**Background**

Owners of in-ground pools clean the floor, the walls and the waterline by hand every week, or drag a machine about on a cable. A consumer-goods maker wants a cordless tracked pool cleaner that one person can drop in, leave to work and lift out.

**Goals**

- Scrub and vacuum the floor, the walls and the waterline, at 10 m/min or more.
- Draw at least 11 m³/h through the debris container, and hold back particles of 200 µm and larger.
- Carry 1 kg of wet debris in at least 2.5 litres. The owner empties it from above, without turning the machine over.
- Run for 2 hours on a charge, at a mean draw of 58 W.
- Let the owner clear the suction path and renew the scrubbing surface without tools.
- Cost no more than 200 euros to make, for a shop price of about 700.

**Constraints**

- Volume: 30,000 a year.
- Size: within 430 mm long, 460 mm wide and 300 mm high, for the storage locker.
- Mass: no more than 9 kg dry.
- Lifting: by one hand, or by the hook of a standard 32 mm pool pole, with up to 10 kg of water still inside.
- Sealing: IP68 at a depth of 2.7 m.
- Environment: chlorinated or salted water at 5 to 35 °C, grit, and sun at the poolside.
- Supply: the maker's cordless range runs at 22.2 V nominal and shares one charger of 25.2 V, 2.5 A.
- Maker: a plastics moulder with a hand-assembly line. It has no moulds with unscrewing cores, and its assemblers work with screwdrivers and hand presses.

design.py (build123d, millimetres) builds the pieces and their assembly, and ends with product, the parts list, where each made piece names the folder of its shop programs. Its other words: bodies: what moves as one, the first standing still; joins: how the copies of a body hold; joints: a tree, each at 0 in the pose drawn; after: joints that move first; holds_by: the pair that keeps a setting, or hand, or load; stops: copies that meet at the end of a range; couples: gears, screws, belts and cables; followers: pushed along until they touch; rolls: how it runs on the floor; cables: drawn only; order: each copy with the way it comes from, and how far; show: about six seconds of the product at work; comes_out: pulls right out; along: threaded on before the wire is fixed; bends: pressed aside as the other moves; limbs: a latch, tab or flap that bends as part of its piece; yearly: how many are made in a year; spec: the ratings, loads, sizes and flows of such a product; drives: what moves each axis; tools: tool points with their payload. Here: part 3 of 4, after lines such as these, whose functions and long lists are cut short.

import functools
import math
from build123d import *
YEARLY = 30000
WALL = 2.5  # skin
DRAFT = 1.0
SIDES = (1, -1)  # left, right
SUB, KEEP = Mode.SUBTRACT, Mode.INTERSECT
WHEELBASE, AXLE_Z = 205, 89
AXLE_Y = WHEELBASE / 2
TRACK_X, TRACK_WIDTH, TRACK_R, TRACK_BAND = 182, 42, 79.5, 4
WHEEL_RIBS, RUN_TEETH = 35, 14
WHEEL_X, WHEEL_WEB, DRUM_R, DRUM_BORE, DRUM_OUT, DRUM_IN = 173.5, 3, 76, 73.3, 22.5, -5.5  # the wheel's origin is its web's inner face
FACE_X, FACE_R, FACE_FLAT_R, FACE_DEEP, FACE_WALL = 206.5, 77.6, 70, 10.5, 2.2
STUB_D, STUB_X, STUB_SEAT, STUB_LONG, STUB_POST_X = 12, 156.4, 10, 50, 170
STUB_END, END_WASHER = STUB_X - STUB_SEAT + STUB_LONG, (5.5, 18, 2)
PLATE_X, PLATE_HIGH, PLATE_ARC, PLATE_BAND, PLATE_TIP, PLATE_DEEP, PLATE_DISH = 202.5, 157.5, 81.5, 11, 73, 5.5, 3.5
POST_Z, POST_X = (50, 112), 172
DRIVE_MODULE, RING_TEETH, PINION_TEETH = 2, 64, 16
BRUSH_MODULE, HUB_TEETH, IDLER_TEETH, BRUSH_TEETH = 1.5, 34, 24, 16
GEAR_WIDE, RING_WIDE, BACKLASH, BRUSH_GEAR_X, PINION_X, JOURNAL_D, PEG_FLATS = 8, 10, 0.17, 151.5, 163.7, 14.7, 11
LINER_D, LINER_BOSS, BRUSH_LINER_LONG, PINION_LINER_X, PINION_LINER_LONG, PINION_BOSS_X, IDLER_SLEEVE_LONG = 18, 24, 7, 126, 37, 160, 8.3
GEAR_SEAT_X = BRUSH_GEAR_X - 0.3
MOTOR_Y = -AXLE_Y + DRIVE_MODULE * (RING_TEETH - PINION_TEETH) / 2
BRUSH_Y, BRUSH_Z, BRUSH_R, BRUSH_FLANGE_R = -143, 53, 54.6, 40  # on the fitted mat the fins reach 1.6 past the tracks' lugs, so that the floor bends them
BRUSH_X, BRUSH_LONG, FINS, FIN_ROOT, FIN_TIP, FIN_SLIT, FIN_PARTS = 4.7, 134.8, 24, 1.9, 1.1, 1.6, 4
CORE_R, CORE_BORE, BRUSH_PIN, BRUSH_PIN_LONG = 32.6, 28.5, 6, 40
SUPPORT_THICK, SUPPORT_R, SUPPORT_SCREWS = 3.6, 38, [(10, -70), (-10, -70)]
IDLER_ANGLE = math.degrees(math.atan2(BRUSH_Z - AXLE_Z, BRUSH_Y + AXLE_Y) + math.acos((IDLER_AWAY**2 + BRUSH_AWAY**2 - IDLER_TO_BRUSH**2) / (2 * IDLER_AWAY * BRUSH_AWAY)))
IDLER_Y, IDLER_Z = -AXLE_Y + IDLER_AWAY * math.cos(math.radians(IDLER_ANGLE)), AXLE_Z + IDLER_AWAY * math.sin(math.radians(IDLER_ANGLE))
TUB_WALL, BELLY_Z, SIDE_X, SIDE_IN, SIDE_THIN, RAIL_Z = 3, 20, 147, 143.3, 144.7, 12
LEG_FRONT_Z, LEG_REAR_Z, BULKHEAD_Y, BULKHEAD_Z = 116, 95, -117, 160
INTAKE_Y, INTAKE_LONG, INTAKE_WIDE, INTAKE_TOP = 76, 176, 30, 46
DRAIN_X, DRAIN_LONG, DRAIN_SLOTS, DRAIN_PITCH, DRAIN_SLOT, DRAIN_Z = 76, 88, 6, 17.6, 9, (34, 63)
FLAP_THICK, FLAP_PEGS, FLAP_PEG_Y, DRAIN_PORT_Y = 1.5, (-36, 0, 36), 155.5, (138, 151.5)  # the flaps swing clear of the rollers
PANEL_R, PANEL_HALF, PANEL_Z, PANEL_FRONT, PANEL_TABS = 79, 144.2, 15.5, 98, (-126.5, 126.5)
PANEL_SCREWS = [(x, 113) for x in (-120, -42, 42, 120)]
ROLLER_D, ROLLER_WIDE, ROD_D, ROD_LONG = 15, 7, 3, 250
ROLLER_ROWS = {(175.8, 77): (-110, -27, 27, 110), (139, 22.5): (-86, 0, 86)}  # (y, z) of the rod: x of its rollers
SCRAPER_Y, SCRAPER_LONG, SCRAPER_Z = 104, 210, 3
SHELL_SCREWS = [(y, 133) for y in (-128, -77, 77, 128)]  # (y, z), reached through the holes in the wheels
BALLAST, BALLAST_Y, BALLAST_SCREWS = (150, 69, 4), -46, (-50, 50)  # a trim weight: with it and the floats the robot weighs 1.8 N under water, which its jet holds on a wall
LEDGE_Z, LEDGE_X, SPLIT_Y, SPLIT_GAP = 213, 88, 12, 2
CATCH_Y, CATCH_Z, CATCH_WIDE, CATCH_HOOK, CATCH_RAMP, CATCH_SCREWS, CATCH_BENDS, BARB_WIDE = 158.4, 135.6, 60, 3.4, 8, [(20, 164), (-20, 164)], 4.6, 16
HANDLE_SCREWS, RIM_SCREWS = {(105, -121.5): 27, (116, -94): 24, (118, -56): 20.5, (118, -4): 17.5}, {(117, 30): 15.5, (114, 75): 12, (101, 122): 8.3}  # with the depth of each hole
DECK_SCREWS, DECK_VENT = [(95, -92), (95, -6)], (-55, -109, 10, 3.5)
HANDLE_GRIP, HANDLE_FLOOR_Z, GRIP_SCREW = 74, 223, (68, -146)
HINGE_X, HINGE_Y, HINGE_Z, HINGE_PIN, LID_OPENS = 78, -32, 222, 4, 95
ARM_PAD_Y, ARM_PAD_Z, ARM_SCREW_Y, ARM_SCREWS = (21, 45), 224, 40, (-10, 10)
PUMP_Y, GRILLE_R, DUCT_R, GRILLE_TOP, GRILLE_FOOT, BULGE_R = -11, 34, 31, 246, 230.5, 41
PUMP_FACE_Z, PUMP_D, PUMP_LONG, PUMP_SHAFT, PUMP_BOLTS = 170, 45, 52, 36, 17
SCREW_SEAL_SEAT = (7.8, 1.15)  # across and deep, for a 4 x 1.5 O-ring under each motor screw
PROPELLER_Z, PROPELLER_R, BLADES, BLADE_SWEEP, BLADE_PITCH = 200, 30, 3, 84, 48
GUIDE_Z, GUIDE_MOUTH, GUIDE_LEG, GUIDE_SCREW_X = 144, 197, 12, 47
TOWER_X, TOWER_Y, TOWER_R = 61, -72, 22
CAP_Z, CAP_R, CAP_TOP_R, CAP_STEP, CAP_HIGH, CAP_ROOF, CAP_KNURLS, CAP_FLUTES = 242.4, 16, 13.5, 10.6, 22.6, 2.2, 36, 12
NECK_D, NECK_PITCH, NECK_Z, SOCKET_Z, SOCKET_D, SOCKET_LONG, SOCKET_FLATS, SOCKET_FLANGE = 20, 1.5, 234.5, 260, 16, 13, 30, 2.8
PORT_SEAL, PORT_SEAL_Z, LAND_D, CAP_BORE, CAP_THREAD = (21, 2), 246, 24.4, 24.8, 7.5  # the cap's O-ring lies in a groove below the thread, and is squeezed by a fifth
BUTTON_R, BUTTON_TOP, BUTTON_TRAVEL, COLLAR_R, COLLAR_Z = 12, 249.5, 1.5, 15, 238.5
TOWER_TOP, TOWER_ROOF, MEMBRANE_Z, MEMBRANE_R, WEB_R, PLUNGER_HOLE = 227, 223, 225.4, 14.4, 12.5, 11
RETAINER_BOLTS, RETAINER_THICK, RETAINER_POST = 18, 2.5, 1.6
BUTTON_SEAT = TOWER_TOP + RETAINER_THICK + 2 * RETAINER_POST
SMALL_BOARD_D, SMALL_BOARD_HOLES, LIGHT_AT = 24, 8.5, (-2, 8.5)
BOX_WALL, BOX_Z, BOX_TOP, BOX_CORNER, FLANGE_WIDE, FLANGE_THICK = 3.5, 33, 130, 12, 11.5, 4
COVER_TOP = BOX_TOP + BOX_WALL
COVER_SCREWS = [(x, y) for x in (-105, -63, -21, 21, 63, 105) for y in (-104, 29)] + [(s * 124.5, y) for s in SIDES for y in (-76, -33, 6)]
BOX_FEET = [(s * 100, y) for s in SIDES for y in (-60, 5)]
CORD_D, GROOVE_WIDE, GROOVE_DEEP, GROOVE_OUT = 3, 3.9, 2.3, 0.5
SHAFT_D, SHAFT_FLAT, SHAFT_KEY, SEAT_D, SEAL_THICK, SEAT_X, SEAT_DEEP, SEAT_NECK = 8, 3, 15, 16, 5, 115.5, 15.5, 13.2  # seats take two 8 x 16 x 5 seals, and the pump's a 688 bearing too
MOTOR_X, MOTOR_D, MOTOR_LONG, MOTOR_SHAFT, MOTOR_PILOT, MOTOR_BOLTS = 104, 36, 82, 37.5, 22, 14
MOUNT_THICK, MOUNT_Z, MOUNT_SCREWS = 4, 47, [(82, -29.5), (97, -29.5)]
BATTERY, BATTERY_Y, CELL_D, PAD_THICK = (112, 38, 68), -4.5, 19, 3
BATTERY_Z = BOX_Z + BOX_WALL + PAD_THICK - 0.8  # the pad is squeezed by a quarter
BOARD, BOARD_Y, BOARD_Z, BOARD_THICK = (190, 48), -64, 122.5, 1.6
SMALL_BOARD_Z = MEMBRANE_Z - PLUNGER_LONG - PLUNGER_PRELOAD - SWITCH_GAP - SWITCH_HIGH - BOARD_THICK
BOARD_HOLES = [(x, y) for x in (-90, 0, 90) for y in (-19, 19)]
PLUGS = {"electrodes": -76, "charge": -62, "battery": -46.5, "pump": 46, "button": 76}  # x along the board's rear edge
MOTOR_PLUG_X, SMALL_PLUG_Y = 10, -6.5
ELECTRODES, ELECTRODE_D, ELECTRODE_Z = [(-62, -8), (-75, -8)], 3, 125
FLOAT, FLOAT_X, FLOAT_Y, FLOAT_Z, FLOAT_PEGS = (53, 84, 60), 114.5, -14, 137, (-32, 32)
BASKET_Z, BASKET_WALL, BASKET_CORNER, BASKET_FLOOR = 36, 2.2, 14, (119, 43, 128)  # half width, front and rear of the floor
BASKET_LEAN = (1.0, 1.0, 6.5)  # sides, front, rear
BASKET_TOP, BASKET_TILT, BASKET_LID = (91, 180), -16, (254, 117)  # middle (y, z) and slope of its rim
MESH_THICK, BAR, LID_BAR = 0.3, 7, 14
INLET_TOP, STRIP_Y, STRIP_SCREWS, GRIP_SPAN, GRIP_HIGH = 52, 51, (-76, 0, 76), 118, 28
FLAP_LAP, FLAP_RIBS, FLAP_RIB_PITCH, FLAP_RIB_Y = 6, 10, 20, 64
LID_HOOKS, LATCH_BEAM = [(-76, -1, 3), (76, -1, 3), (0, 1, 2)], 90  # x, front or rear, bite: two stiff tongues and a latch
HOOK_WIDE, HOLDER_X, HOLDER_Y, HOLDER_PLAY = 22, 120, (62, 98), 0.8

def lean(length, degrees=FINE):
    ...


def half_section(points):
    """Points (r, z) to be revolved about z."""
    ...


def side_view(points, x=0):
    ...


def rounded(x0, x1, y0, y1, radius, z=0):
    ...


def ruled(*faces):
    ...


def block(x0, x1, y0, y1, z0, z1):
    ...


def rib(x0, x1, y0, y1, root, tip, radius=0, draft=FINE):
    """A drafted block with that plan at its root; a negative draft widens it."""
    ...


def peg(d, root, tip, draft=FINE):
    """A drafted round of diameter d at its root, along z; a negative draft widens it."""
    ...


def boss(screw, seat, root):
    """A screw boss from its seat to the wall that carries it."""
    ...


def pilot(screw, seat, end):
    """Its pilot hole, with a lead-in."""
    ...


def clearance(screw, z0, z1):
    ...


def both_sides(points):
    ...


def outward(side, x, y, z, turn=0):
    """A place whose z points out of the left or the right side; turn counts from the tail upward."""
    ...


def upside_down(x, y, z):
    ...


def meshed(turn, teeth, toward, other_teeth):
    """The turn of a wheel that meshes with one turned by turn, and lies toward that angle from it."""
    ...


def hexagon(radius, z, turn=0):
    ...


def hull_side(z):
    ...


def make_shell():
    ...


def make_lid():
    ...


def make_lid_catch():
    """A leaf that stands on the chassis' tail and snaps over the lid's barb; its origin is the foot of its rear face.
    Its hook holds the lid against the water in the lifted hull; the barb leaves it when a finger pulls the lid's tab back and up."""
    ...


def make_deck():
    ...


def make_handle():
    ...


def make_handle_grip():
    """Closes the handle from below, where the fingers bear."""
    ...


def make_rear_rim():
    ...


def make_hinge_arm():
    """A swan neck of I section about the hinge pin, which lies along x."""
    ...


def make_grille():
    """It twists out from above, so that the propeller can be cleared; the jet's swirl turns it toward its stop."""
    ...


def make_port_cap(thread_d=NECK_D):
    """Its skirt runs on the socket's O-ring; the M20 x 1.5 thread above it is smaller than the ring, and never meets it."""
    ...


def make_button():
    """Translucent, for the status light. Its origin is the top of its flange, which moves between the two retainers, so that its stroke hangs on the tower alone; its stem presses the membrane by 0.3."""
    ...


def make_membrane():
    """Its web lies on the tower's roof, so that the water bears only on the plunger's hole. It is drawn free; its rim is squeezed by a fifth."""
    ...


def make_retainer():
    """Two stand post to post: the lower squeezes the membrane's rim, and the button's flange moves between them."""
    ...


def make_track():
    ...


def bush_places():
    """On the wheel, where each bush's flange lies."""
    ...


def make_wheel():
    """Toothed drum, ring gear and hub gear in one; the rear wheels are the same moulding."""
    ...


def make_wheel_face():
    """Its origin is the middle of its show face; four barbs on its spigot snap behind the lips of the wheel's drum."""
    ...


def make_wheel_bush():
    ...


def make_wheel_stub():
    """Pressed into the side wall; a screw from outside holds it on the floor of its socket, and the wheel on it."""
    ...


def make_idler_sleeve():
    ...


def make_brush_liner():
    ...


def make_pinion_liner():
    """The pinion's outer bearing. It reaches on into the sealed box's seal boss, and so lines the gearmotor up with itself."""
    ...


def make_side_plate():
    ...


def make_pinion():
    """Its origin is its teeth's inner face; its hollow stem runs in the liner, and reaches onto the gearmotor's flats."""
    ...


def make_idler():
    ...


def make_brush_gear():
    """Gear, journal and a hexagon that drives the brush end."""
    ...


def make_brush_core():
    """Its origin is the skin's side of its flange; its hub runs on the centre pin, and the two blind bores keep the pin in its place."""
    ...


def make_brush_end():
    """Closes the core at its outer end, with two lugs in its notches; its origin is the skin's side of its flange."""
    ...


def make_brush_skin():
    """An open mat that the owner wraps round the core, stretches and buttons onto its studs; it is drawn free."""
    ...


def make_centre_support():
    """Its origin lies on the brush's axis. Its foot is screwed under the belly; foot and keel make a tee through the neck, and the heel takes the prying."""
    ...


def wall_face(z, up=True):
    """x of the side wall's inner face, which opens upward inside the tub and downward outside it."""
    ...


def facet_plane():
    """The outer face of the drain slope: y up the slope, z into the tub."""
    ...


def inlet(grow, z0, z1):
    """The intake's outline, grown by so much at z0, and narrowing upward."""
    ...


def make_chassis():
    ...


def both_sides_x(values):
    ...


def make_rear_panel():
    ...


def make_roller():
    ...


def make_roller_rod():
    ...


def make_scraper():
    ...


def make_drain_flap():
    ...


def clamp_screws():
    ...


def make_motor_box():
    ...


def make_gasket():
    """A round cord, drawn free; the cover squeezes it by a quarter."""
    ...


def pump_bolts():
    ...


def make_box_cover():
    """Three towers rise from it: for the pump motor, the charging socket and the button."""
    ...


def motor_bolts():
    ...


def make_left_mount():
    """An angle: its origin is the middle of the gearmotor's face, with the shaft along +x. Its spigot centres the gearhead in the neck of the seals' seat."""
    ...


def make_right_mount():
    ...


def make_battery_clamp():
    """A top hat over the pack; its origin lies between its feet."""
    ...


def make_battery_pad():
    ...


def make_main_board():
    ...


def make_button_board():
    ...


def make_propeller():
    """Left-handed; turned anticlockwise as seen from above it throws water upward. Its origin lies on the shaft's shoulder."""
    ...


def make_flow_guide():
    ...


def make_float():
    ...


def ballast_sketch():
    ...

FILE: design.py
def make_ballast():
    with BuildPart() as part:
        extrude(ballast_sketch(), BALLAST[2])
    return part.part


# Basket


def rim_plane():
    return Plane((0, *BASKET_TOP), x_dir=(1, 0, 0), z_dir=(0, -math.sin(math.radians(BASKET_TILT)), math.cos(math.radians(BASKET_TILT))))


def basket_plan(z, inset):
    half, front, rear = BASKET_FLOOR
    side, ahead, back = (lean(z - BASKET_Z, a) - inset for a in BASKET_LEAN)
    return rounded(-half - side, half + side, front - ahead, rear + back, BASKET_CORNER - inset, z)


def basket_body(inset):
    return ruled(basket_plan(BASKET_Z + inset, inset), basket_plan(220, inset))


def rim_outline(grow, z):
    """The basket's lip, in the plane of its rim."""
    long, wide = BASKET_LID
    return rounded(-long / 2 - grow, long / 2 + grow, -wide / 2 - grow, wide / 2 + grow, BASKET_CORNER + 2 + grow, z)


def basket_walls():
    """For each wall: its inner face (x along it, y up it, z outward), and the outline of its mesh there."""
    half, front, rear = BASKET_FLOOR
    side, ahead, back = (math.radians(a) for a in BASKET_LEAN)
    rim_z = lambda y: BASKET_TOP[1] + lean(y - BASKET_TOP[0], BASKET_TILT) - BASKET_Z - 8
    long, flat, low = half - BASKET_CORNER - 1, (rear - front) / 2 - BASKET_CORNER - 1, 8
    panel = lambda u, a, b: [(-u, low), (u, low), (u, a), (-u, b)]
    walls = {"front": (Plane((0, front + BASKET_WALL, BASKET_Z), x_dir=(1, 0, 0), z_dir=(0, -math.cos(ahead), -math.sin(ahead))), panel(long, rim_z(front), rim_z(front))),
             "rear": (Plane((0, rear - BASKET_WALL, BASKET_Z), x_dir=(-1, 0, 0), z_dir=(0, math.cos(back), -math.sin(back))), panel(long, rim_z(rear + 14), rim_z(rear + 14)))}
    for name, s in (("left", 1), ("right", -1)):
        walls[name] = (Plane((s * (half - BASKET_WALL), (front + rear) / 2, BASKET_Z), x_dir=(0, s, 0), z_dir=(s * math.cos(side), 0, -math.sin(side))), panel(flat, rim_z(rear - 14), rim_z(rear - 14)))
    return walls


def mesh_size(name):
    """(x0, x1, y0, y1) of a mesh panel."""
    if name == "lid":
        return (-BASKET_LID[0] / 2 + 13, BASKET_LID[0] / 2 - 13, -BASKET_LID[1] / 2 + 10, BASKET_LID[1] / 2 - 10)
    (x0, y0), _, (x1, y1), _ = basket_walls()[name][1]
    return x0, x1, y0, y1


def mesh_windows(name, columns, z0, z1, bar=BAR):
    """Two rows of windows over a mesh panel, which runs 3 under the frame all round."""
    x0, x1, y0, y1 = mesh_size(name)
    step_x, step_y = (x1 - x0 - 6 + bar) / columns, (y1 - y0 - 6 + bar) / 2
    corners = [(x0 + 3 + i * step_x, y0 + 3 + j * step_y) for i in range(columns) for j in (0, 1)]
    return [rib(x, x + step_x - bar, y, y + step_y - bar, z0, z1, 3, -12) for x, y in corners]


def mesh_sketch(name):
    with BuildSketch() as sketch:
        add(rounded(*mesh_size(name), 2))
        if name == "lid":
            with Locations(*both_sides([(GRIP_SPAN / 2, 0)])):
                Circle(3, mode=SUB)
    return sketch.sketch


def mesh(name):
    with BuildPart() as part:
        extrude(mesh_sketch(name), MESH_THICK)
    return part.part


def make_front_mesh():
    return mesh("front")


def make_rear_mesh():
    return mesh("rear")


def make_side_mesh():
    return mesh("left")


def make_lid_mesh():
    return mesh("lid")


def make_basket():
    floor = BASKET_Z + BASKET_WALL
    with BuildPart() as part:
        add(basket_body(0))
        add(rim_plane() * block(-200, 200, -200, 200, 0, 100), mode=SUB)
        add(Solid.extrude(rim_plane() * rim_outline(0, 0), rim_plane().z_dir * -2.5))
        add(basket_body(BASKET_WALL), mode=SUB)
        for name, (face, _) in basket_walls().items():
            add([face * solid for solid in (mesh(name), *mesh_windows(name, 4 if name in ("front", "rear") else 1, 0, BASKET_WALL + 0.5))], mode=SUB)
        add(inlet(WALL + 0.1 + BASKET_WALL, BASKET_Z, INLET_TOP))
        add(inlet(WALL + 0.1, BASKET_Z, INLET_TOP), mode=SUB)
        with Locations(*((x, STRIP_Y) for x in STRIP_SCREWS)):
            add(boss(2.9, INLET_TOP, floor))
            add(pilot(2.9, INLET_TOP, floor), mode=SUB)
    return part.part


def hook_windows(low, high, beyond=0):
    """Openings over the hooks that catch under the basket's lip, and the slot that frees the latch's length of the skirt."""
    edge = BASKET_LID[1] / 2
    windows = [block(x - HOOK_WIDE / 2 - 1, x + HOOK_WIDE / 2 + 1, side * (edge - bite - 0.6), side * (edge + 0.3 + beyond), low, high) for x, side, bite in LID_HOOKS]
    return [*windows, block(-LATCH_BEAM / 2, LATCH_BEAM / 2, edge - 1.2, edge + 0.3, low, high)]


def make_basket_lid():
    """Its origin is the middle of its underside. It is hooked on at the front and latched at the rear, where a thumb pushes the tab outward; ribs carry the handle's posts."""
    edge = BASKET_LID[1] / 2
    with BuildPart() as part:
        add(ruled(rim_outline(2.5, -6), rim_outline(2.2, BASKET_WALL)))
        add([ruled(rim_outline(0.5, -6), rim_outline(0.3, 0)), mesh("lid"), *mesh_windows("lid", 4, 0, BASKET_WALL + 0.5, LID_BAR), *hook_windows(-0.5, 4)], mode=SUB)
        for x, side, bite in LID_HOOKS:
            nose = -3.2 if side > 0 else -4.6
            extrude(side_view([(side * y, z) for y, z in ((edge + 1, -2.6), (edge - bite, -2.6), (edge - bite, nose), (edge + 1, -6))], x), HOOK_WIDE / 2, both=True)
        add(rib(-HOOK_WIDE / 2, HOOK_WIDE / 2, edge + 0.3, edge + 2.2, BASKET_WALL, BASKET_WALL + 6))
        add(rib(-20, 20, edge - 9.5, edge - 7.7, 0, -4, draft=2))  # keeps the basket's wall out against the latch
        add([rib(x + s * 4.7, x + s * 6.3, 4.5 - edge, edge - 4.5, BASKET_WALL, BASKET_WALL + 7) for x in both_sides_x([GRIP_SPAN / 2]) for s in SIDES])
        with Locations(*both_sides([(GRIP_SPAN / 2, 0)])):
            add(clearance(2.9, -1, 5), mode=SUB)
    return part.part


def make_basket_handle():
    """A channel on two posts; its origin lies between their feet."""
    half, high = GRIP_SPAN / 2, GRIP_HIGH
    with BuildPart() as part:
        add(rib(-half - 6.5, half + 6.5, -6.5, 6.5, high - 8, high, 6, 3))
        fillet(part.edges().group_by(Axis.Z)[-1], 2.5)
        add(rib(-half + 4.5, half - 4.5, -4.5, 4.5, high - 8, high - 2, 2, 3), mode=SUB)
        with Locations(*both_sides([(half, 0)])):
            add(peg(7, 0, high - 8, -2))
            add(pilot(2.9, 0, high - 3), mode=SUB)
    return part.part


def make_intake_flap():
    """Its origin lies on the line of its screws. It hinges ahead of its ribs, which bridge the inlet when the water stands on it."""
    half, end = INTAKE_LONG / 2 + FLAP_LAP + 2, INTAKE_Y + INTAKE_WIDE / 2 + WALL + FLAP_LAP - STRIP_Y
    with BuildPart() as part:
        extrude(rounded(-half, half, -5, end, 3), FLAP_THICK, dir=(0, 0, 1))
        with GridLocations(FLAP_RIB_PITCH, 0, FLAP_RIBS, 1):
            add(rib(-1.3, 1.3, FLAP_RIB_Y - STRIP_Y, end - 1, FLAP_THICK, FLAP_THICK + 5, draft=2))
        with Locations(*((x, 0) for x in STRIP_SCREWS)):
            add(clearance(2.9, 0, FLAP_THICK), mode=SUB)
    return part.part

def make_flap_strip():
    with BuildPart() as part:
        extrude(rounded(-INTAKE_LONG / 2 - 5, INTAKE_LONG / 2 + 5, -4.5, 4.5, 2), 2, dir=(0, 0, 1))
        with Locations(*((x, 0) for x in STRIP_SCREWS)):
            add(clearance(2.9, 0, 2), mode=SUB)
    return part.part


# Bought parts


def make_screw(d, long, head, high, point):
    """A pan head screw with a cross recess."""
    with BuildPart() as part:
        revolve(half_section([(0, -long), (point[0] / 2, -long), (d / 2, point[1] - long), (d / 2, 0), (head / 2, 0), (head / 2, 0.55 * high), (head / 3, high), (0, high)]), Axis.Z)
        with PolarLocations(0, 2, angular_range=180):
            add(block(-d / 2, d / 2, -d / 9, d / 9, 0.4 * high, high), mode=SUB)
    return part.part


def make_tapping_screw(d, long):
    return make_screw(d, long, 1.89 * d, 0.83 * d, (0.2 * d, 0.8 * d))


def make_machine_screw(d, long):
    return make_screw(d, long, *{3: (5.6, 2.4), 4: (8, 3.1), 5: (9.5, 3.7), 6: (12, 4.6)}[d], (0.78 * d, 0.12 * d))


def make_flange_screw():
    return make_screw(4, 10, 10, 3.05, (3.1, 0.5))


def make_ring(bore, outside, thick):
    with BuildPart() as part:
        revolve(half_section([(bore / 2, 0), (outside / 2, 0), (outside / 2, thick), (bore / 2, thick)]), Axis.Z)
    return part.part


def make_nut(d, flats, thick):
    with BuildPart() as part:
        extrude(hexagon(flats / math.sqrt(3), 0), thick, dir=(0, 0, 1))
        add(peg(d, 0, thick, 0), mode=SUB)
    return part.part


def make_dowel(d, long):
    with BuildPart() as part:
        Cylinder(d / 2, long, align=(Align.CENTER, Align.CENTER, Align.MIN))
        chamfer(part.edges().filter_by(GeomType.CIRCLE), d / 10)
    return part.part


def make_o_ring(bore, cord):
    with BuildPart() as part:
        Torus((bore + cord) / 2, cord / 2)
    return part.part


def make_lip_seal():
    """Its lip faces +z and is drawn 0.15 into the shaft; its rubber jacket is 0.25 over its bore (ISO 6194)."""
    r, shaft = (SEAT_D + 0.25) / 2, SHAFT_D / 2
    with BuildPart() as part:
        revolve(half_section([(shaft + 0.4, 0), (r, 0), (r, SEAL_THICK), (r - 1.2, SEAL_THICK), (r - 1.3, 1.5), (shaft + 1.6, 1.5), (shaft + 1.6, 4.4), (shaft + 0.5, 4.4), (shaft - 0.15, 3.6), (shaft + 0.4, 2)]), Axis.Z)
    return part.part


def make_gearmotor():
    """Gearhead, motor and encoder cap, behind its face."""
    r = MOTOR_D / 2
    with BuildPart() as part:
        revolve(half_section([(SHAFT_D / 2 + 0.03, -15), (SHAFT_D / 2 + 0.03, 2), (MOTOR_PILOT / 2, 2), (MOTOR_PILOT / 2, 0), (r, 0), (r, -33), (r - 1, -33), (r - 1, -34), (r - 0.2, -34), (r - 0.2, -73),
                              (r - 2, -73), (r - 2.5, -MOTOR_LONG), (0, -MOTOR_LONG), (0, -15)]), Axis.Z)
        with Locations(*motor_bolts()):
            add(peg(3, 0, -6.5, 0), mode=SUB)
    return part.part


def make_pump_motor():
    r = PUMP_D / 2
    with BuildPart() as part:
        revolve(half_section([(SHAFT_D / 2 + 0.03, -15), (SHAFT_D / 2 + 0.03, 1.5), (6.5, 1.5), (6.5, 0), (r - 1, 0), (r, -1), (r, 7 - PUMP_LONG), (r - 1.5, 7 - PUMP_LONG), (r - 2, -PUMP_LONG), (0, -PUMP_LONG), (0, -15)]), Axis.Z)
        with Locations(*both_sides([(PUMP_BOLTS, 0)])):
            add(peg(4, 0, -8.5, 0), mode=SUB)
    return part.part


def make_gap_filler():
    """Cures between the pump motor's can and its tower, and leads the motor's 12 W to the wall that the water cools: a rise of 27 K"""
    low = COVER_TOP - PUMP_FACE_Z
    with BuildPart() as part:
        revolve(half_section([(PUMP_D / 2, -1), (PUMP_D / 2 + 1 + lean(1, DRAFT), -1), (PUMP_D / 2 + 1 - lean(low, DRAFT), low), (PUMP_D / 2, low)]), Axis.Z)
    return part.part


def make_shaft(long, key):
    """A motor's output, with two flats and an M4 hole in its end."""
    with BuildPart() as part:
        revolve(half_section([(0, -14.9), (SHAFT_D / 2, -14.9), (SHAFT_D / 2, long - 0.5), (SHAFT_D / 2 - 0.5, long), (2, long), (2, long - 9.5), (0, long - 9.5)]), Axis.Z)
        with PolarLocations(0, 2):
            add(block(SHAFT_FLAT, SHAFT_D, -SHAFT_D, SHAFT_D, long - key, long), mode=SUB)
    return part.part


def make_battery():
    """Twelve upright 18650 cells in a sleeve, with the protection board under its top."""
    long, wide, high = BATTERY
    with BuildPart() as part:
        with BuildSketch():
            with GridLocations((long - CELL_D) / 5, wide - CELL_D, 6, 2):
                Circle(CELL_D / 2)
            RectangleRounded(long - 4, wide - 4, 7.6)
        extrude(amount=high)
    return part.part


def make_socket():
    """M16 x 1.5 through the panel, a hexagon flange with an O-ring's groove under it, a grooved land for the cap's O-ring, M20 x 1.5 for the cap, and two pins."""
    shank, neck, land, shoulder, top = SOCKET_D / 2, NECK_D / 2, LAND_D / 2, CAP_Z + CAP_STEP - NECK_Z, SOCKET_Z - NECK_Z
    ring, groove = PORT_SEAL[0] / 2, PORT_SEAL_Z - NECK_Z
    with BuildPart() as part:
        revolve(half_section([(0, -SOCKET_LONG), (shank, -SOCKET_LONG), (shank, 0), (land, 0), (land, groove - 1.35), (ring + 0.3, groove - 1.35), (ring + 0.3, groove + 1.35), (land, groove + 1.35),
                              (land, shoulder - 0.8), (land - 0.5, shoulder), (neck, shoulder), (neck, top - 0.5), (neck - 0.5, top), (6, top), (6, top - 9), (0, top - 9)]), Axis.Z)
        extrude(hexagon(SOCKET_FLATS / math.sqrt(3), 0), SOCKET_FLANGE, dir=(0, 0, 1))
        revolve(half_section([(ring, 0), (ring + 2.6, 0), (ring + 2.6, 1.55), (ring, 1.55)]), Axis.Z, mode=SUB)
        with Locations(*both_sides([(2.5, 0)])):
            add(peg(2, top - 9, top - 2, 0))
    return part.part


# Places

WHEEL_TURNS = (0, 360 / WHEEL_RIBS)  # front, rear
IDLER_TURN = meshed(0, HUB_TEETH, IDLER_ANGLE, IDLER_TEETH)
BRUSH_TURN = meshed(IDLER_TURN, IDLER_TEETH, math.degrees(math.atan2(BRUSH_Z - IDLER_Z, BRUSH_Y - IDLER_Y)), BRUSH_TEETH) + 360 / BRUSH_TEETH
SHAFT_END, BRUSH_END = MOTOR_X + MOTOR_SHAFT, BRUSH_X + BRUSH_LONG
ROLLERS = [(x, y, z) for (y, z), row in ROLLER_ROWS.items() for x in row]
STRIP_Z = INLET_TOP + FLAP_THICK - 0.2  # the strip pinches the flap


def at_wheels(x):
    """Left front, left rear, right front, right rear."""
    return [outward(side, x, y, AXLE_Z, turn) for side in SIDES for y, turn in zip((-AXLE_Y, AXLE_Y), WHEEL_TURNS)]


def at_motors(x):
    return [outward(side, x, MOTOR_Y, AXLE_Z) for side in SIDES]


def at_brushes(x):
    return [outward(side, x, BRUSH_Y, BRUSH_Z, BRUSH_TURN) for side in SIDES]


def at_idlers(x):
    return [outward(side, x, IDLER_Y, IDLER_Z, IDLER_TURN) for side in SIDES]


def at_pump_seat(depth):
    """So far above the bearing's shoulder."""
    return Pos(0, PUMP_Y, PUMP_FACE_Z + 2 + depth)


def at_seals(depth):
    """Left drive, right drive and pump: so far out from the inner seal's back."""
    return [*at_motors(SEAT_X + depth), at_pump_seat(SEAL_THICK + 0.1 + depth)]


def from_above(places, z):
    return [Pos(x, y, z) for x, y in places]


def from_below(places, z):
    return [upside_down(x, y, z) for x, y in places]


FLIP = Rot(180, 0, 0)
# Tapping screws by size and job, in the order of their copies
SCREWS = {
    (2.2, 6.5): {"button board": from_below([(TOWER_X + x, TOWER_Y) for x in both_sides_x([SMALL_BOARD_HOLES])], SMALL_BOARD_Z)},
    (2.9, 9.5): {
        "main board": from_below([(x, BOARD_Y + y) for x, y in BOARD_HOLES], BOARD_Z - BOARD_THICK),
        "handle grip": from_below(both_sides([GRIP_SCREW]), HANDLE_FLOOR_Z),
        "deck": from_below(both_sides(DECK_SCREWS), LEDGE_Z - WALL),
        "rear rim": from_below(both_sides(RIM_SCREWS), LEDGE_Z - WALL),
        "arms": from_below(both_sides([(HINGE_X + x, ARM_SCREW_Y) for x in ARM_SCREWS]), ARM_PAD_Z - 2.9),
        "catch": from_above(CATCH_SCREWS, LEG_REAR_Z + 3),
        "strip": from_above([(x, STRIP_Y) for x in STRIP_SCREWS], STRIP_Z + 2),
        "grip": [rim_plane().location * upside_down(x, 0, 0) for x in both_sides_x([GRIP_SPAN / 2])],
    },
    (2.9, 16): {"retainer": [Pos(TOWER_X, TOWER_Y, BUTTON_SEAT + RETAINER_THICK) * Rot(0, 0, 120 * k) * Pos(RETAINER_BOLTS, 0) for k in range(3)]},
    (3.5, 13): {
        "left mount": from_above(MOUNT_SCREWS, MOUNT_Z + MOUNT_THICK - 0.2),
        "right mount": from_above([(-x, y) for x, y in MOUNT_SCREWS], MOUNT_Z + MOUNT_THICK - 0.2),
        "clamp": from_above(clamp_screws(), MOUNT_Z + WALL),
        "cover": from_above(COVER_SCREWS, COVER_TOP),
        "guide": from_above(both_sides([(GUIDE_SCREW_X, PUMP_Y)]), GUIDE_Z + WALL),
        "panel": from_below(PANEL_SCREWS, PANEL_Z),
        "support": from_below(SUPPORT_SCREWS, BELLY_Z - 2.9),
        "handle": from_below(both_sides(HANDLE_SCREWS), LEDGE_Z - WALL),
        **{f"{name} brush": [place] for name, place in zip(("left", "right"), at_brushes(BRUSH_END + 2 * WALL - 11))},
        **{f"{name} shell": [outward(side, hull_side(z - 2), y, z) for y, z in SHELL_SCREWS] for name, side in zip(("left", "right"), SIDES)},
    },
    (4.2, 13): {"box": from_below(BOX_FEET, BELLY_Z), **{f"{name} idler": [place] for name, place in zip(("left", "right"), at_idlers(BRUSH_GEAR_X + GEAR_WIDE + 0.3 + END_WASHER[2]))}},
    (4.2, 38): {
        **{f"{name} plate": [outward(side, wall_face(z - 2), 0, z) * FLIP for z in POST_Z] for name, side in zip(("left", "right"), SIDES)},
        **{f"wheel {n}": [place] for n, place in enumerate(at_wheels(STUB_END + END_WASHER[2]), 1)},
    },
}


def tapping_screws(d, long):
    screw = make_tapping_screw(d, long)
    return [place * screw for places in SCREWS[d, long].values() for place in places]


def copies(piece, places):
    return [place * piece for place in places]


if __name__ == "__main__":
    walls, lip_seal = basket_walls(), make_lip_seal()
    assembly = Compound(children=[
        Location() * make_chassis(),  # Chassis-1
        Location() * make_rear_panel(),  # Rear panel-1
        Location() * make_shell(),  # Shell-1
        Location() * make_deck(),  # Deck-1
        Location() * make_handle(),  # Handle-1
        Location() * make_handle_grip(),  # Handle grip-1
        Location() * make_lid(),  # Lid-1
        Location() * make_rear_rim(),  # Rear rim-1
        *copies(make_hinge_arm(), [Pos(x, HINGE_Y, HINGE_Z) for x in both_sides_x([HINGE_X])]),  # Hinge arm
        Pos(0, CATCH_Y, LEG_REAR_Z) * make_lid_catch(),  # Lid catch-1
        *copies(make_dowel(HINGE_PIN, 20), [outward(side, HINGE_X - 10, HINGE_Y, HINGE_Z) for side in SIDES]),  # Hinge pin
        Pos(0, PUMP_Y, GRILLE_FOOT) * make_grille(),  # Grille-1
        Pos(-TOWER_X, TOWER_Y, CAP_Z) * make_port_cap(),  # Port cap-1
        *copies(make_o_ring(*PORT_SEAL), [Pos(-TOWER_X, TOWER_Y, z) for z in (PORT_SEAL_Z, NECK_Z + 0.78)]),  # Port seal
        Pos(-TOWER_X, TOWER_Y, NECK_Z) * make_socket(),  # Charging socket-1
        Pos(-TOWER_X, TOWER_Y, NECK_Z - 3 - 8) * make_nut(SOCKET_D, 24, 8),  # Socket nut-1
        Pos(TOWER_X, TOWER_Y, BUTTON_SEAT) * make_button(),  # Button-1
        Pos(TOWER_X, TOWER_Y, MEMBRANE_Z) * make_membrane(),  # Membrane-1
        *copies(make_retainer(), [Pos(TOWER_X, TOWER_Y, TOWER_TOP), upside_down(TOWER_X, TOWER_Y, BUTTON_SEAT + RETAINER_THICK)]),  # Retainer
        Pos(TOWER_X, TOWER_Y, SMALL_BOARD_Z) * make_button_board(),  # Button board-1
        *copies(make_track(), [outward(side, TRACK_X, 0, AXLE_Z) for side in SIDES]),  # Track
        *copies(make_wheel(), at_wheels(WHEEL_X)),  # Wheel
        *copies(make_wheel_face(), at_wheels(FACE_X)),  # Wheel face
        *copies(make_wheel_bush(), [wheel * end for end in bush_places() for wheel in at_wheels(WHEEL_X)]),  # Wheel bush
        *copies(make_wheel_stub(), at_wheels(STUB_X - STUB_SEAT)),  # Wheel stub
        *copies(make_ring(13, 24, 2.5), at_wheels(STUB_X)),  # Wheel washer
        *copies(make_side_plate(), [outward(side, PLATE_X, 0, AXLE_Z, 90) for side in SIDES]),  # Side plate
        *copies(make_pinion(), at_motors(PINION_X)),  # Pinion
        *copies(make_idler(), at_idlers(BRUSH_GEAR_X)),  # Idler
        *copies(make_ring(*END_WASHER), at_idlers(BRUSH_GEAR_X + GEAR_WIDE + 0.3) + at_wheels(STUB_END)),  # End washer
        *copies(make_idler_sleeve(), at_idlers(GEAR_SEAT_X)),  # Idler sleeve
        *copies(make_brush_liner(), at_brushes(GEAR_SEAT_X - BRUSH_LINER_LONG)),  # Brush liner
        *copies(make_pinion_liner(), at_motors(PINION_LINER_X)),  # Pinion liner
        *copies(make_brush_gear(), at_brushes(BRUSH_GEAR_X)),  # Brush gear
        *copies(make_brush_core(), at_brushes(BRUSH_X)),  # Brush core
        *copies(make_brush_skin(), at_brushes(BRUSH_X + 0.1)),  # Brush skin
        *copies(make_brush_end(), at_brushes(BRUSH_END)),  # Brush end
        Pos(0, BRUSH_Y, BRUSH_Z) * make_centre_support(),  # Centre support-1
        outward(1, -BRUSH_PIN_LONG / 2, BRUSH_Y, BRUSH_Z) * make_dowel(BRUSH_PIN, BRUSH_PIN_LONG),  # Brush pin-1
        *copies(make_roller(), [outward(1, *p) for p in ROLLERS]),  # Roller
        *copies(make_roller_rod(), [outward(1, 0, y, z) for y, z in ROLLER_ROWS]),  # Roller rod
        Pos(0, SCRAPER_Y, PANEL_Z + WALL) * make_scraper(),  # Scraper-1
        *copies(make_drain_flap(), [facet_plane().location * Pos(x, 0, -FLAP_THICK) for x in both_sides_x([DRAIN_X])]),  # Drain flap
        Pos(0, BALLAST_Y, BELLY_Z + TUB_WALL) * make_ballast(),  # Ballast-1
        *copies(make_machine_screw(5, 12), from_below([(x, BALLAST_Y) for x in BALLAST_SCREWS], BELLY_Z)),  # Ballast screw
        *copies(make_nut(5, 8, 4.7), from_above([(x, BALLAST_Y) for x in BALLAST_SCREWS], BELLY_Z + TUB_WALL + BALLAST[2])),  # Ballast nut
        Location() * make_motor_box(),  # Motor box-1
        Location() * make_box_cover(),  # Box cover-1
        Pos(0, 0, BOX_TOP - GROOVE_DEEP + CORD_D / 2) * make_gasket(),  # Gasket-1
        Pos(MOTOR_X, MOTOR_Y, AXLE_Z) * make_left_mount(),  # Left mount-1
        Pos(-MOTOR_X, MOTOR_Y, AXLE_Z) * make_right_mount(),  # Right mount-1
        *copies(make_gearmotor(), at_motors(MOTOR_X)),  # Gearmotor
        *copies(make_shaft(MOTOR_SHAFT, SHAFT_KEY), at_motors(MOTOR_X)),  # Gearmotor shaft
        *copies(make_machine_screw(3, 8), [place * Pos(*p) for place in at_motors(MOTOR_X + MOUNT_THICK) for p in motor_bolts()]),  # Motor screw
        Pos(0, PUMP_Y, PUMP_FACE_Z) * make_pump_motor(),  # Pump motor-1
        Pos(0, PUMP_Y, PUMP_FACE_Z) * make_gap_filler(),  # Gap filler-1
        Pos(0, PUMP_Y, PUMP_FACE_Z) * make_shaft(PUMP_SHAFT, PUMP_FACE_Z + PUMP_SHAFT - PROPELLER_Z),  # Pump shaft-1
        *copies(make_machine_screw(4, 10), [*at_motors(SHAFT_END + 3), Pos(0, PUMP_Y, PUMP_FACE_Z + PUMP_SHAFT + 3)]),  # Shaft screw
        *copies(make_flange_screw(), from_above(pump_bolts(), PUMP_FACE_Z + BOX_WALL)),  # Pump screw
        *copies(make_o_ring(4, 1.5), from_above(pump_bolts(), PUMP_FACE_Z + BOX_WALL - SCREW_SEAL_SEAT[1] + 0.75)),  # Screw seal
        at_pump_seat(0) * make_ring(11, SEAT_D, SEAL_THICK),  # Bearing outer ring-1
        at_pump_seat(0) * make_ring(SHAFT_D, 10.9, SEAL_THICK),  # Bearing inner ring-1
        *copies(lip_seal, at_seals(0) + at_seals(SEAL_THICK)),  # Lip seal
        Pos(0, PUMP_Y, PROPELLER_Z) * make_propeller(),  # Propeller-1
        Pos(0, PUMP_Y, GUIDE_Z) * make_flow_guide(),  # Flow guide-1
        Pos(0, BATTERY_Y, BATTERY_Z) * make_battery(),  # Battery-1
        *copies(make_battery_pad(), [Pos(0, BATTERY_Y, z) for z in (BOX_Z + BOX_WALL, BATTERY_Z + BATTERY[2] - 0.8)]),  # Battery pad
        Pos(0, BATTERY_Y, MOUNT_Z) * make_battery_clamp(),  # Battery clamp-1
        upside_down(0, BOARD_Y, BOARD_Z) * make_main_board(),  # Main board-1
        *copies(make_dowel(ELECTRODE_D, 20), from_above(ELECTRODES, ELECTRODE_Z)),  # Electrode
        *copies(make_float(), from_above(both_sides([(FLOAT_X, FLOAT_Y)]), FLOAT_Z)),  # Float
        Location() * make_basket(),  # Basket-1
        walls["front"][0].location * make_front_mesh(),  # Front mesh-1
        walls["rear"][0].location * make_rear_mesh(),  # Rear mesh-1
        *copies(make_side_mesh(), [walls[name][0].location for name in ("left", "right")]),  # Side mesh
        rim_plane().location * make_basket_lid(),  # Basket lid-1
        rim_plane().location * make_lid_mesh(),  # Lid mesh-1
        rim_plane().location * Pos(0, 0, BASKET_WALL) * make_basket_handle(),  # Basket handle-1
        Pos(0, STRIP_Y, INLET_TOP) * make_intake_flap(),  # Intake flap-1
        Pos(0, STRIP_Y, STRIP_Z) * make_flap_strip(),  # Flap strip-1
        *tapping_screws(2.2, 6.5),  # Screw 2.2x6.5
        *tapping_screws(2.9, 9.5),  # Screw 2.9x9.5
        *tapping_screws(2.9, 16),  # Screw 2.9x16
        *tapping_screws(3.5, 13),  # Screw 3.5x13
        *tapping_screws(4.2, 13),  # Screw 4.2x13
        *tapping_screws(4.2, 38),  # Screw 4.2x38
    ])


def named(piece, *numbers):
    return [f"{piece}-{k}" for k in numbers]


def screws(*jobs):
    """The copies of tapping screws that do these jobs."""
    return [f"Screw {d}x{long}-{k}" for (d, long), table in SCREWS.items() for k, job in enumerate((job for job, places in table.items() for _ in places), 1) if job in jobs]


def put(names, way=None, travel=30, **more):
    step = {"put": [names] if isinstance(names, str) else names, **more}
    return {**step, "from": list(way), "travel": travel} if way else step


def made(name, material, finish, **more):
    return {name: {"folder": name.lower().replace(" ", "_"), "material": material, "finish": finish, **more}}


def steel(bought, **more):
    return {"bought": bought, "material": "stainless steel 316", "finish": "stainless steel", **more}


def tapped(d, pitch, places, start, end):
    return [{"male": False, "d": d, "pitch": pitch, "from": [x, y, start], "to": [x, y, end]} for x, y in places]


def hinge(name, moves, at, axis=(1, 0, 0), **more):
    return {"name": name, "type": "hinge", "on": "frame", "moves": moves, "at": list(at), "axis": list(axis), **more}


def lead(d, colour, *points):
    return {"d": d, "finish": f"{colour} plastic", "through": [["frame", list(p), list(way)] for p, way in points]}


def leads():
    """All lie in the dry box. Those from the towers pass between the cover and the main board; those of the battery and the travel motors hang in loops, so that the cover lifts 80 with its plugs in."""
    edge, over, large_z, small_z = BOARD_Y + BOARD[1] / 2, (BOX_TOP + BOARD_Z) / 2, BOARD_Z - BOARD_THICK - 4.3, BOARD_Z - BOARD_THICK - 2.4
    pack_top, pack_edge, motor_back, plug_z = BATTERY_Z + BATTERY[2], BATTERY[1] / 2 - 2.7, MOTOR_X - MOTOR_LONG, BOARD_Z - BOARD_THICK - 9.8
    down_tower = lambda x: [((x, TOWER_Y, over + 10), DOWN), ((x, TOWER_Y + 10, over), BACK)]
    runs = [lead(0.9, colour, ((TOWER_X + s, TOWER_Y + SMALL_PLUG_Y, SMALL_BOARD_Z - 3), DOWN), *down_tower(TOWER_X + s), ((TOWER_X - 2 + s, edge + 2, over), BACK),
                 ((PLUGS["button"] - 8.5, edge + 11.5 - s, (over + small_z) / 2), (0.9, 0, -0.4)), ((PLUGS["button"] - 2 * s, edge + 2, small_z), AHEAD), ((PLUGS["button"] - 2 * s, edge - 2, small_z), AHEAD))
            for colour, s in zip(("blue", "black", "yellow", "black"), (1.5, 0.5, -0.5, -1.5))]
    for colour, s, (x, y) in zip(("red", "black"), SIDES, ELECTRODES):
        pack_x, charge_x, port_x, loop_y = PLUGS["battery"] - 2 * s, PLUGS["charge"] - 2 * s, -TOWER_X - 1.5 * s, BATTERY_Y - pack_edge - 2 + 1.1 * s
        loop = [((-60, loop_y, pack_top + 7), RIGHT), ((-74, loop_y, 95), DOWN), ((-84, loop_y - 2, 66), RIGHT), ((-94, loop_y - 4, 95), UP), ((-70, loop_y - 6, pack_top + 4), LEFT)]
        runs += [lead(1.8, colour, ((pack_x, BATTERY_Y - pack_edge, pack_top), UP), *loop, ((pack_x, edge - 1, large_z), AHEAD), ((pack_x, edge - 8, large_z), AHEAD)),
                 lead(1.5, colour, ((port_x, TOWER_Y, NECK_Z - SOCKET_LONG), DOWN), *down_tower(port_x), ((charge_x, edge + 2, over), BACK), ((charge_x, edge + 7, (over + large_z) / 2), DOWN),
                      ((charge_x, edge + 2, large_z), AHEAD), ((charge_x, edge - 8, large_z), AHEAD)),
                 lead(1.8, colour, ((PUMP_D / 2 - 1.9, PUMP_Y - 2 * s, PUMP_FACE_Z - PUMP_LONG + 3.5), LEFT), ((PLUGS["pump"] - 2 * s, edge + 3, large_z), AHEAD), ((PLUGS["pump"] - 2 * s, edge - 8, large_z), AHEAD)),
                 lead(1, "white", ((x, y, ELECTRODE_Z), DOWN), ((x, y - 6.5, small_z), AHEAD), ((PLUGS["electrodes"] + s, edge, small_z), AHEAD))]
    for side in SIDES:
        for d, colour, y in ((1.3, "red", 6.25), (1.3, "black", 3.75), (2.2, "grey", -2.5)):
            loop = [(MOTOR_PLUG_X, 0, plug_z, DOWN), (MOTOR_PLUG_X, -2, 64, DOWN), (12.5, 6, 55, BACK), (14.5, 14, 64, UP), (14.5, 12, AXLE_Z, UP), (motor_back, 12, AXLE_Z + 8, (side, 0, 0))]
            runs.append(lead(d, colour, *(((side * x, BOARD_Y + y + back, z), way) for x, back, z, way in loop)))
    return runs


UP, DOWN, AHEAD, BACK, LEFT, RIGHT = (0, 0, 1), (0, 0, -1), (0, -1, 0), (0, 1, 0), (1, 0, 0), (-1, 0, 0)
BLUE, NAVY, GREY, BLACK, WHITE = "#0096d2 plastic", "#0a2a66 plastic", "#c4c4c4 plastic", "#151515 plastic", "#f0f0ea plastic"
GEARMOTOR = "brushed DC motor 36 mm 24 V 12 W with 51:1 gearhead and Hall encoder, 98 rpm, 0.85 N m"
PUMP_MOTOR = "brushed DC motor 45 mm 24 V 38 W, 3000 rpm, 0.12 N m, with a thermal cut-out"
SIDE_NAMES = (("left", 1, 1), ("right", -1, 2))  # name, side, copy
RIM_NORMAL = tuple(rim_plane().z_dir)


def side_bodies(name, side, k):
    front, rear = 2 * k - 1, 2 * k
    wheel = lambda n: [f"Wheel-{n}", f"Wheel face-{n}", *named("Wheel bush", n, n + 4)]
    return {f"{name} front wheel": wheel(front), f"{name} rear wheel": wheel(rear), f"{name} idler": [f"Idler-{k}"],
            f"{name} pinion": [f"{p}-{k}" for p in ("Pinion", "Gearmotor shaft", "Shaft screw")],
            f"{name} brush": [f"Brush {p}-{k}" for p in ("core", "skin", "end", "gear")] + screws(f"{name} brush")}


def side_joints(name, side, k):
    return [hinge(f"{name} track", f"{name} front wheel", (side * WHEEL_X, -AXLE_Y, AXLE_Z)), hinge(f"{name} rear wheel", f"{name} rear wheel", (side * WHEEL_X, AXLE_Y, AXLE_Z)),
            hinge(f"{name} pinion", f"{name} pinion", (side * SEAT_X, MOTOR_Y, AXLE_Z)), hinge(f"{name} idler", f"{name} idler", (side * (BRUSH_GEAR_X + 2), IDLER_Y, IDLER_Z)),
            hinge(f"{name} brush", f"{name} brush", (side * SIDE_X, BRUSH_Y, BRUSH_Z))]


def side_couples(name, side, k):
    front = f"Wheel-{2 * k - 1}"
    return [{"follows": f"{name} rear wheel", "drive": f"{name} track", "between": [f"Wheel-{2 * k}", front], "belt": f"Track-{k}"},
            {"follows": f"{name} pinion", "drive": f"{name} track", "ratio": RING_TEETH / PINION_TEETH, "between": [f"Pinion-{k}", front]},
            {"follows": f"{name} idler", "drive": f"{name} track", "ratio": -HUB_TEETH / IDLER_TEETH, "between": [f"Idler-{k}", front]},
            {"follows": f"{name} brush", "drive": f"{name} idler", "ratio": -IDLER_TEETH / BRUSH_TEETH, "between": [f"Brush gear-{k}", f"Idler-{k}"]}]


def sealed_shaft(k, way):
    return [put(f"Lip seal-{k}", way), put(f"Lip seal-{k + 3}", way)]


def drive_steps(name, side, k):
    out = (side, 0, 0)
    unit = [put([f"Gearmotor-{k}", f"Gearmotor shaft-{k}"]), put(f"{name.title()} mount-1", out, 45), put(named("Motor screw", *range(4 * k - 3, 4 * k + 1)), out)]
    return [*sealed_shaft(k, out), {"group": f"{name} drive", "steps": unit}, put(f"@{name} drive", path=[[-side * (SHAFT_END - SEAT_X + 3.5), 0, 0], [0, 0, 100]]), put(screws(f"{name} mount"), UP)]


def frame_steps(name, side, k):
    out = (side, 0, 0)
    return [put(named("Wheel stub", 2 * k - 1, 2 * k), out), put([f"Idler sleeve-{k}", f"Brush liner-{k}"], out), put(f"Side plate-{k}", out), put(screws(f"{name} plate"), (-side, 0, 0), 45)]


def brush_steps(name, side, k):
    out = (side, 0, 0)
    return [{"group": f"{name} brush", "steps": [put(f"Brush core-{k}"), put(f"Brush end-{k}", out), put(f"Brush skin-{k}", in_place="wound")]}, put(f"@{name} brush", out)]


def gear_steps(name, side, k):
    out = (side, 0, 0)
    return [put(f"Brush gear-{k}", out, 40), put(screws(f"{name} brush"), out, 50), put(f"Idler-{k}", out), put(f"End washer-{k}", out), put(screws(f"{name} idler"), out),
            put(f"Pinion-{k}", out, 45), put(f"Shaft screw-{k}", out, 50)]


def wheel_steps(name, side, k):
    out, pair = (side, 0, 0), (2 * k - 1, 2 * k)
    steps = [put(screws(f"{name} shell"), out), put(named("Wheel washer", *pair), out, 45)]
    for n in pair:
        steps += [{"group": f"wheel {n}", "steps": [put(f"Wheel-{n}"), put(f"Wheel bush-{n}", (-side, 0, 0)), put(f"Wheel bush-{n + 4}", out)]}, put(f"@wheel {n}", out, 60),
                  put(f"End washer-{n + 2}", out), put(screws(f"wheel {n}"), out, 45)]
    return steps + [put(f"Track-{k}", in_place="wound"), put(named("Wheel face", *pair), out)]  # the endless track is stretched over both wheels


def each_side(part):
    return [item for row in SIDE_NAMES for item in part(*row)]


def rod_steps(k, rollers):
    threading = [put(f"Roller-{n}", (1, 0, 0), ROD_LONG) for n in rollers]
    return [{"group": f"rod {k}", "steps": [put(f"Roller rod-{k}"), *threading]}, put(f"@rod {k}", path=[[0, -12, 12], [0, 0, 60]])]


product = {
    "name": "Cordless tracked pool cleaner",
    "yearly": YEARLY,
    "pieces": {
        **made("Chassis", "ABS", BLACK), **made("Rear panel", "ABS", BLACK), **made("Shell", "ASA", BLUE), **made("Deck", "ASA", BLUE),
        **made("Handle", "ASA", GREY), **made("Handle grip", "ASA", GREY), **made("Lid", "ASA", NAVY), **made("Rear rim", "ASA", GREY), **made("Hinge arm", "acetal (POM)", BLACK), **made("Lid catch", "acetal (POM)", BLACK),
        **made("Grille", "ASA", BLUE), **made("Button", "PC", BLUE), **made("Membrane", "silicone", "clear"), **made("Retainer", "PC-ABS", BLACK),
        **made("Port cap", "PC", "#20262e plastic", threads=tapped(NECK_D, NECK_PITCH, [(0, 0)], CAP_STEP, CAP_STEP + CAP_THREAD)),
        **made("Track", "TPE", "#262626 rubber"), **made("Wheel", "acetal (POM)", BLACK), **made("Wheel face", "ASA", GREY), **made("Wheel bush", "acetal (POM)", WHITE),
        **made("Side plate", "ASA", GREY),
        **{name: piece for kind in ("Wheel stub", "Idler sleeve", "Brush liner", "Pinion liner") for name, piece in made(kind, "stainless steel 316", "stainless steel").items()},
        **made("Pinion", "acetal (POM)", WHITE), **made("Idler", "acetal (POM)", WHITE), **made("Brush gear", "acetal (POM)", WHITE),
        **made("Brush core", "ABS", "#9a9a9a plastic"), **made("Brush end", "ABS", "#9a9a9a plastic"), **made("Brush skin", "TPE", "#141414 rubber"), **made("Centre support", "acetal (POM)", BLACK),

        **made("Roller", "acetal (POM)", BLACK), **made("Roller rod", "stainless steel 316", "stainless steel"), **made("Scraper", "TPE", "black rubber"), **made("Drain flap", "silicone", "black rubber"),
        **made("Ballast", "stainless steel 316", "stainless steel"), **made("Motor box", "PC-ABS", BLACK), **made("Gasket", "silicone", "#c8501e rubber"),
        **made("Box cover", "PC-ABS", BLACK), **made("Left mount", "PA6-GF30", BLACK), **made("Right mount", "PA6-GF30", BLACK), **made("Battery clamp", "ABS", BLACK), **made("Battery pad", "foam", "black foam"),
        **made("Propeller", "PP-GF30", BLACK), **made("Flow guide", "ABS", BLUE), **made("Float", "foam", "white foam"),
        **made("Main board", "FR4", "green"), **made("Button board", "FR4", "green"),
        **made("Basket", "PP", WHITE), **made("Basket lid", "PP", WHITE), **made("Basket handle", "PP", WHITE), **made("Intake flap", "silicone", "black rubber"), **made("Flap strip", "PP", WHITE),
        **{name: piece for wall in ("Front", "Rear", "Side", "Lid") for name, piece in made(f"{wall} mesh", "fabric", "#c9cccb fabric").items()},  # polyester, 180 micron
        "Gearmotor": {"bought": GEARMOTOR, "finish": "zinc steel", "grams": 350, "threads": tapped(3, 0.5, motor_bolts(), 0, -6)},
        "Gearmotor shaft": steel(GEARMOTOR, grams=20, threads=tapped(4, 0.7, [(0, 0)], MOTOR_SHAFT, MOTOR_SHAFT - 9)),
        "Pump motor": {"bought": PUMP_MOTOR, "finish": "zinc steel", "grams": 340, "threads": tapped(4, 0.7, both_sides([(PUMP_BOLTS, 0)]), 0, -8)},
        "Pump shaft": steel(PUMP_MOTOR, grams=20, threads=tapped(4, 0.7, [(0, 0)], PUMP_SHAFT, PUMP_SHAFT - 9)),
        "Gap filler": {"bought": "two-part silicone thermal gap filler, 2 W/m K", "material": "silicone", "finish": "#d9a6b0 rubber", "grams": 19},
        "Battery": {"bought": "lithium-ion battery pack 6S2P 22.2 V 6.0 Ah with protection board and thermistor", "finish": "#2f6fd0 plastic", "grams": 610},
        "Charging socket": {"bought": "sealed two-pole panel socket 30 V 5 A, IP68, M16 x 1.5", "material": "PBT-GF30", "finish": BLACK, "grams": 14,
                            "threads": [{"male": True, "d": d, "pitch": pitch, "from": [0, 0, start], "to": [0, 0, end]} for d, pitch, start, end in ((SOCKET_D, 1.5, -1, -SOCKET_LONG), (NECK_D, NECK_PITCH, CAP_Z + CAP_STEP - NECK_Z, SOCKET_Z - NECK_Z))]},
        "Socket nut": steel("ISO4035 M16x1.5"),
        "Bearing outer ring": {"bought": "BEARING 688"}, "Bearing inner ring": {"bought": "BEARING 688"},
        "Lip seal": {"bought": "radial shaft seal 8 x 16 x 5 FKM with stainless garter spring", "material": "rubber FKM", "finish": "#6b3f2a rubber", "grams": 1.5},
        "Port seal": {"bought": "ORING 21x2", "material": "rubber EPDM"}, "Screw seal": {"bought": "ORING 4x1.5", "material": "rubber EPDM"},
        "Hinge pin": steel("hinge pin 4 x 20, knurled at one end", grams=2),
        "Brush pin": steel("ISO2338 6x40"), "Electrode": steel("ISO2338 3x20"),
        "Wheel washer": steel("ISO7089 M12"), "End washer": steel("extra large washer 5.5 x 18 x 2 (ISO 7094)", grams=3.7),
        "Motor screw": steel("ISO7045 M3x8"), "Shaft screw": steel("ISO7045 M4x10"),  # all machine screws have a locking patch on the thread
        "Pump screw": steel("flange head screw DIN 967 M4 x 10", grams=2.2, threads=[{"male": True, "d": 4, "pitch": 0.7, "from": [0, 0, -1], "to": [0, 0, -10]}]),
        "Ballast screw": steel("ISO7045 M5x12"), "Ballast nut": steel("ISO4032 M5"),
        **{f"Screw {d}x{long}": steel(f"TAPPING {d}x{long}") for d, long in SCREWS},
    },
    "bodies": {
        "frame": ["Chassis-1"],
        **side_bodies(*SIDE_NAMES[0]), **side_bodies(*SIDE_NAMES[1]),
        "propeller": ["Propeller-1", "Pump shaft-1", "Shaft screw-3", "Bearing inner ring-1"],
        "lid": ["Lid-1", "Rear rim-1", *named("Hinge arm", 1, 2), *screws("rear rim", "arms")],
        "basket": ["Basket-1", "Front mesh-1", "Rear mesh-1", *named("Side mesh", 1, 2), "Basket lid-1", "Lid mesh-1", "Basket handle-1", "Intake flap-1", "Flap strip-1", *screws("strip", "grip")],
        "cap": ["Port cap-1"], "button": ["Button-1"],
        **{f"roller {k}": [f"Roller-{k}"] for k in range(1, len(ROLLERS) + 1)},
    },
    "joins": [
        *([name, "Chassis-1", "press"] for name in (*named("Wheel stub", 1, 2, 3, 4), *named("Idler sleeve", 1, 2), *named("Brush liner", 1, 2), *named("Pinion liner", 1, 2))),
        *([name, f"Wheel-{n}", "press"] for n in range(1, 5) for name in named("Wheel bush", n, n + 4)),  # a push fit: its key carries the torque, and a washer shuts it in
        *([f"Wheel face-{n}", f"Wheel-{n}", "snap"] for n in range(1, 5)),
        *([f"Brush skin-{k}", f"Brush core-{k}", "press"] for k in (1, 2)),  # stretched round the core and buttoned on
        *([f"Brush end-{k}", f"Brush core-{k}", "press"] for k in (1, 2)),  # a push fit: two lugs carry the torque, and the side wall shuts it in
        ["Brush pin-1", "Centre support-1", "press"], ["Grille-1", "Deck-1", "snap"],
        *([f"Hinge pin-{k}", "Deck-1", "press"] for k in (1, 2)), *([f"Float-{k}", "Box cover-1", "press"] for k in (1, 2)),
        *([f"Electrode-{k}", "Box cover-1", "glue"] for k in (1, 2)), ["Battery pad-1", "Motor box-1", "glue"], ["Battery pad-2", "Battery clamp-1", "glue"],  # epoxy; self-adhesive pads
        ["Gap filler-1", "Box cover-1", "glue"],  # it cures in place
        *([name, wall, "press"] for k, wall in ((1, "Motor box-1"), (2, "Motor box-1"), (3, "Box cover-1")) for name in named("Lip seal", k, k + 3)), ["Bearing outer ring-1", "Box cover-1", "press"],
        ["Bearing inner ring-1", "Pump shaft-1", "press"],  # a push fit on the ground shaft
        *(["Basket-1", name, "overmould"] for name in ("Front mesh-1", "Rear mesh-1", *named("Side mesh", 1, 2))), ["Basket lid-1", "Lid mesh-1", "overmould"], ["Basket lid-1", "Basket-1", "snap"],
    ],
    "joints": [
        *each_side(side_joints),
        hinge("pump", "propeller", (0, PUMP_Y, PUMP_FACE_Z), UP),
        hinge("lid", "lid", (0, HINGE_Y, HINGE_Z), range=[0, LID_OPENS], holds_by=["catch", "Lid-1"]),  # the catch holds it shut, a hand holds it open
        {"name": "basket", "type": "slide", "on": "frame", "moves": "basket", "at": [0, INTAKE_Y, BASKET_Z], "axis": UP, "range": [0, 190], "comes_out": True, "holds_by": "hand", "after": {"lid": LID_OPENS}},  # the shut lid holds it down
        {"name": "cap", "type": "screw", "on": "frame", "moves": "cap", "at": [-TOWER_X, TOWER_Y, CAP_Z], "axis": UP, "pitch": NECK_PITCH, "range": [0, 1800], "comes_out": True},
        {"name": "button", "type": "slide", "on": "frame", "moves": "button", "at": [TOWER_X, TOWER_Y, BUTTON_SEAT], "axis": DOWN, "range": [0, BUTTON_TRAVEL], "holds_by": ["Membrane-1", "Button-1"]},
        *(hinge(f"roller {k}", f"roller {k}", at) for k, at in enumerate(ROLLERS, 1)),
    ],
    "limbs": [{"name": "catch", "of": "Lid catch-1", "box": [[-CATCH_WIDE, -5, 4], [CATCH_WIDE, 5, 50]], "at": [0, CATCH_Y - 0.7, LEG_REAR_Z + 4], "axis": [1, 0, 0], "range": [0, CATCH_BENDS]}],
    "followers": [{"joint": "catch", "between": ["Lid catch-1", "Lid-1"], "toward": -1}],
    "rolls": {"along": AHEAD, "wheels": [[f"{name} track", f"Wheel-{2 * k - 1}"] for name, _, k in SIDE_NAMES]},  # the wheels roll on the tracks, which lie on the floor
    "bends": [["Membrane-1", "Button-1"]],
    "stops": [{"joint": "lid", "at": LID_OPENS, "between": ["Hinge arm-1", "Deck-1"]}, {"joint": "lid", "at": 0, "between": ["Lid-1", "Shell-1"]},
              {"joint": "basket", "at": 0, "between": ["Basket-1", "Chassis-1"]},
              {"joint": "button", "at": 0, "between": ["Button-1", "Retainer-2"]}, {"joint": "button", "at": BUTTON_TRAVEL, "between": ["Button-1", "Retainer-1"]}],
    "couples": each_side(side_couples),
    "drives": [  # speeds at the pack's 22.2 V; peaks at the drivers' current limits
        *({"joint": f"{name} track", "by": [f"Gearmotor-{k}", f"Gearmotor shaft-{k}"], "rated": 3.2, "peak": 4.5, "speed": 135} for name, _, k in SIDE_NAMES),
        {"joint": "pump", "by": ["Pump motor-1", "Pump shaft-1"], "rated": 0.12, "peak": 0.24, "speed": 16600},
    ],
    "tools": [{"on": "Basket-1", "at": [0, 90, 80], "payload_kg": 1}],
    # Rails: the pack gives 22.2 V, 7 A at most, through a 7 A fuse and a FET that the button turns on and the controller holds; a step-down converter makes 3.3 V, 0.5 A from it.
    # Charge: 25.2 V, 2.5 A from the socket by a pair of leads, through a diode that keeps the socket's pins dead and through the fuse, to the pack and its protection board.
    # Travel motors: a DRV8871 each (0.65 A, limited to 0.94 A), a pair of leads and a three-core cable for the Hall encoder, on a six-pin plug.
    # Pump motor: a low-side FET with a flywheel diode (2.1 A; a comparator chops it at 4.1 A, and tells the controller of a jam), a pair of leads, and a thermal cut-out in the motor.
    # Electrodes: a lead each to an analogue input. The motion sensor sits on the main board.
    # Button and status light: four leads. At a second press the controller lets the FET go; a press of 2.5 seconds resets the controller by hardware. Either cuts all three motors.
    "cables": leads(),
    "order": [
        put("Chassis-1"), *each_side(frame_steps), put(named("Drain flap", 1, 2), DOWN),
        {"group": "rear panel", "steps": [put("Rear panel-1"), put("Scraper-1", UP), *rod_steps(1, (1, 2, 3, 4)), *rod_steps(2, (5, 6, 7))]},
        put("@rear panel", DOWN, 90), put(screws("panel"), DOWN),
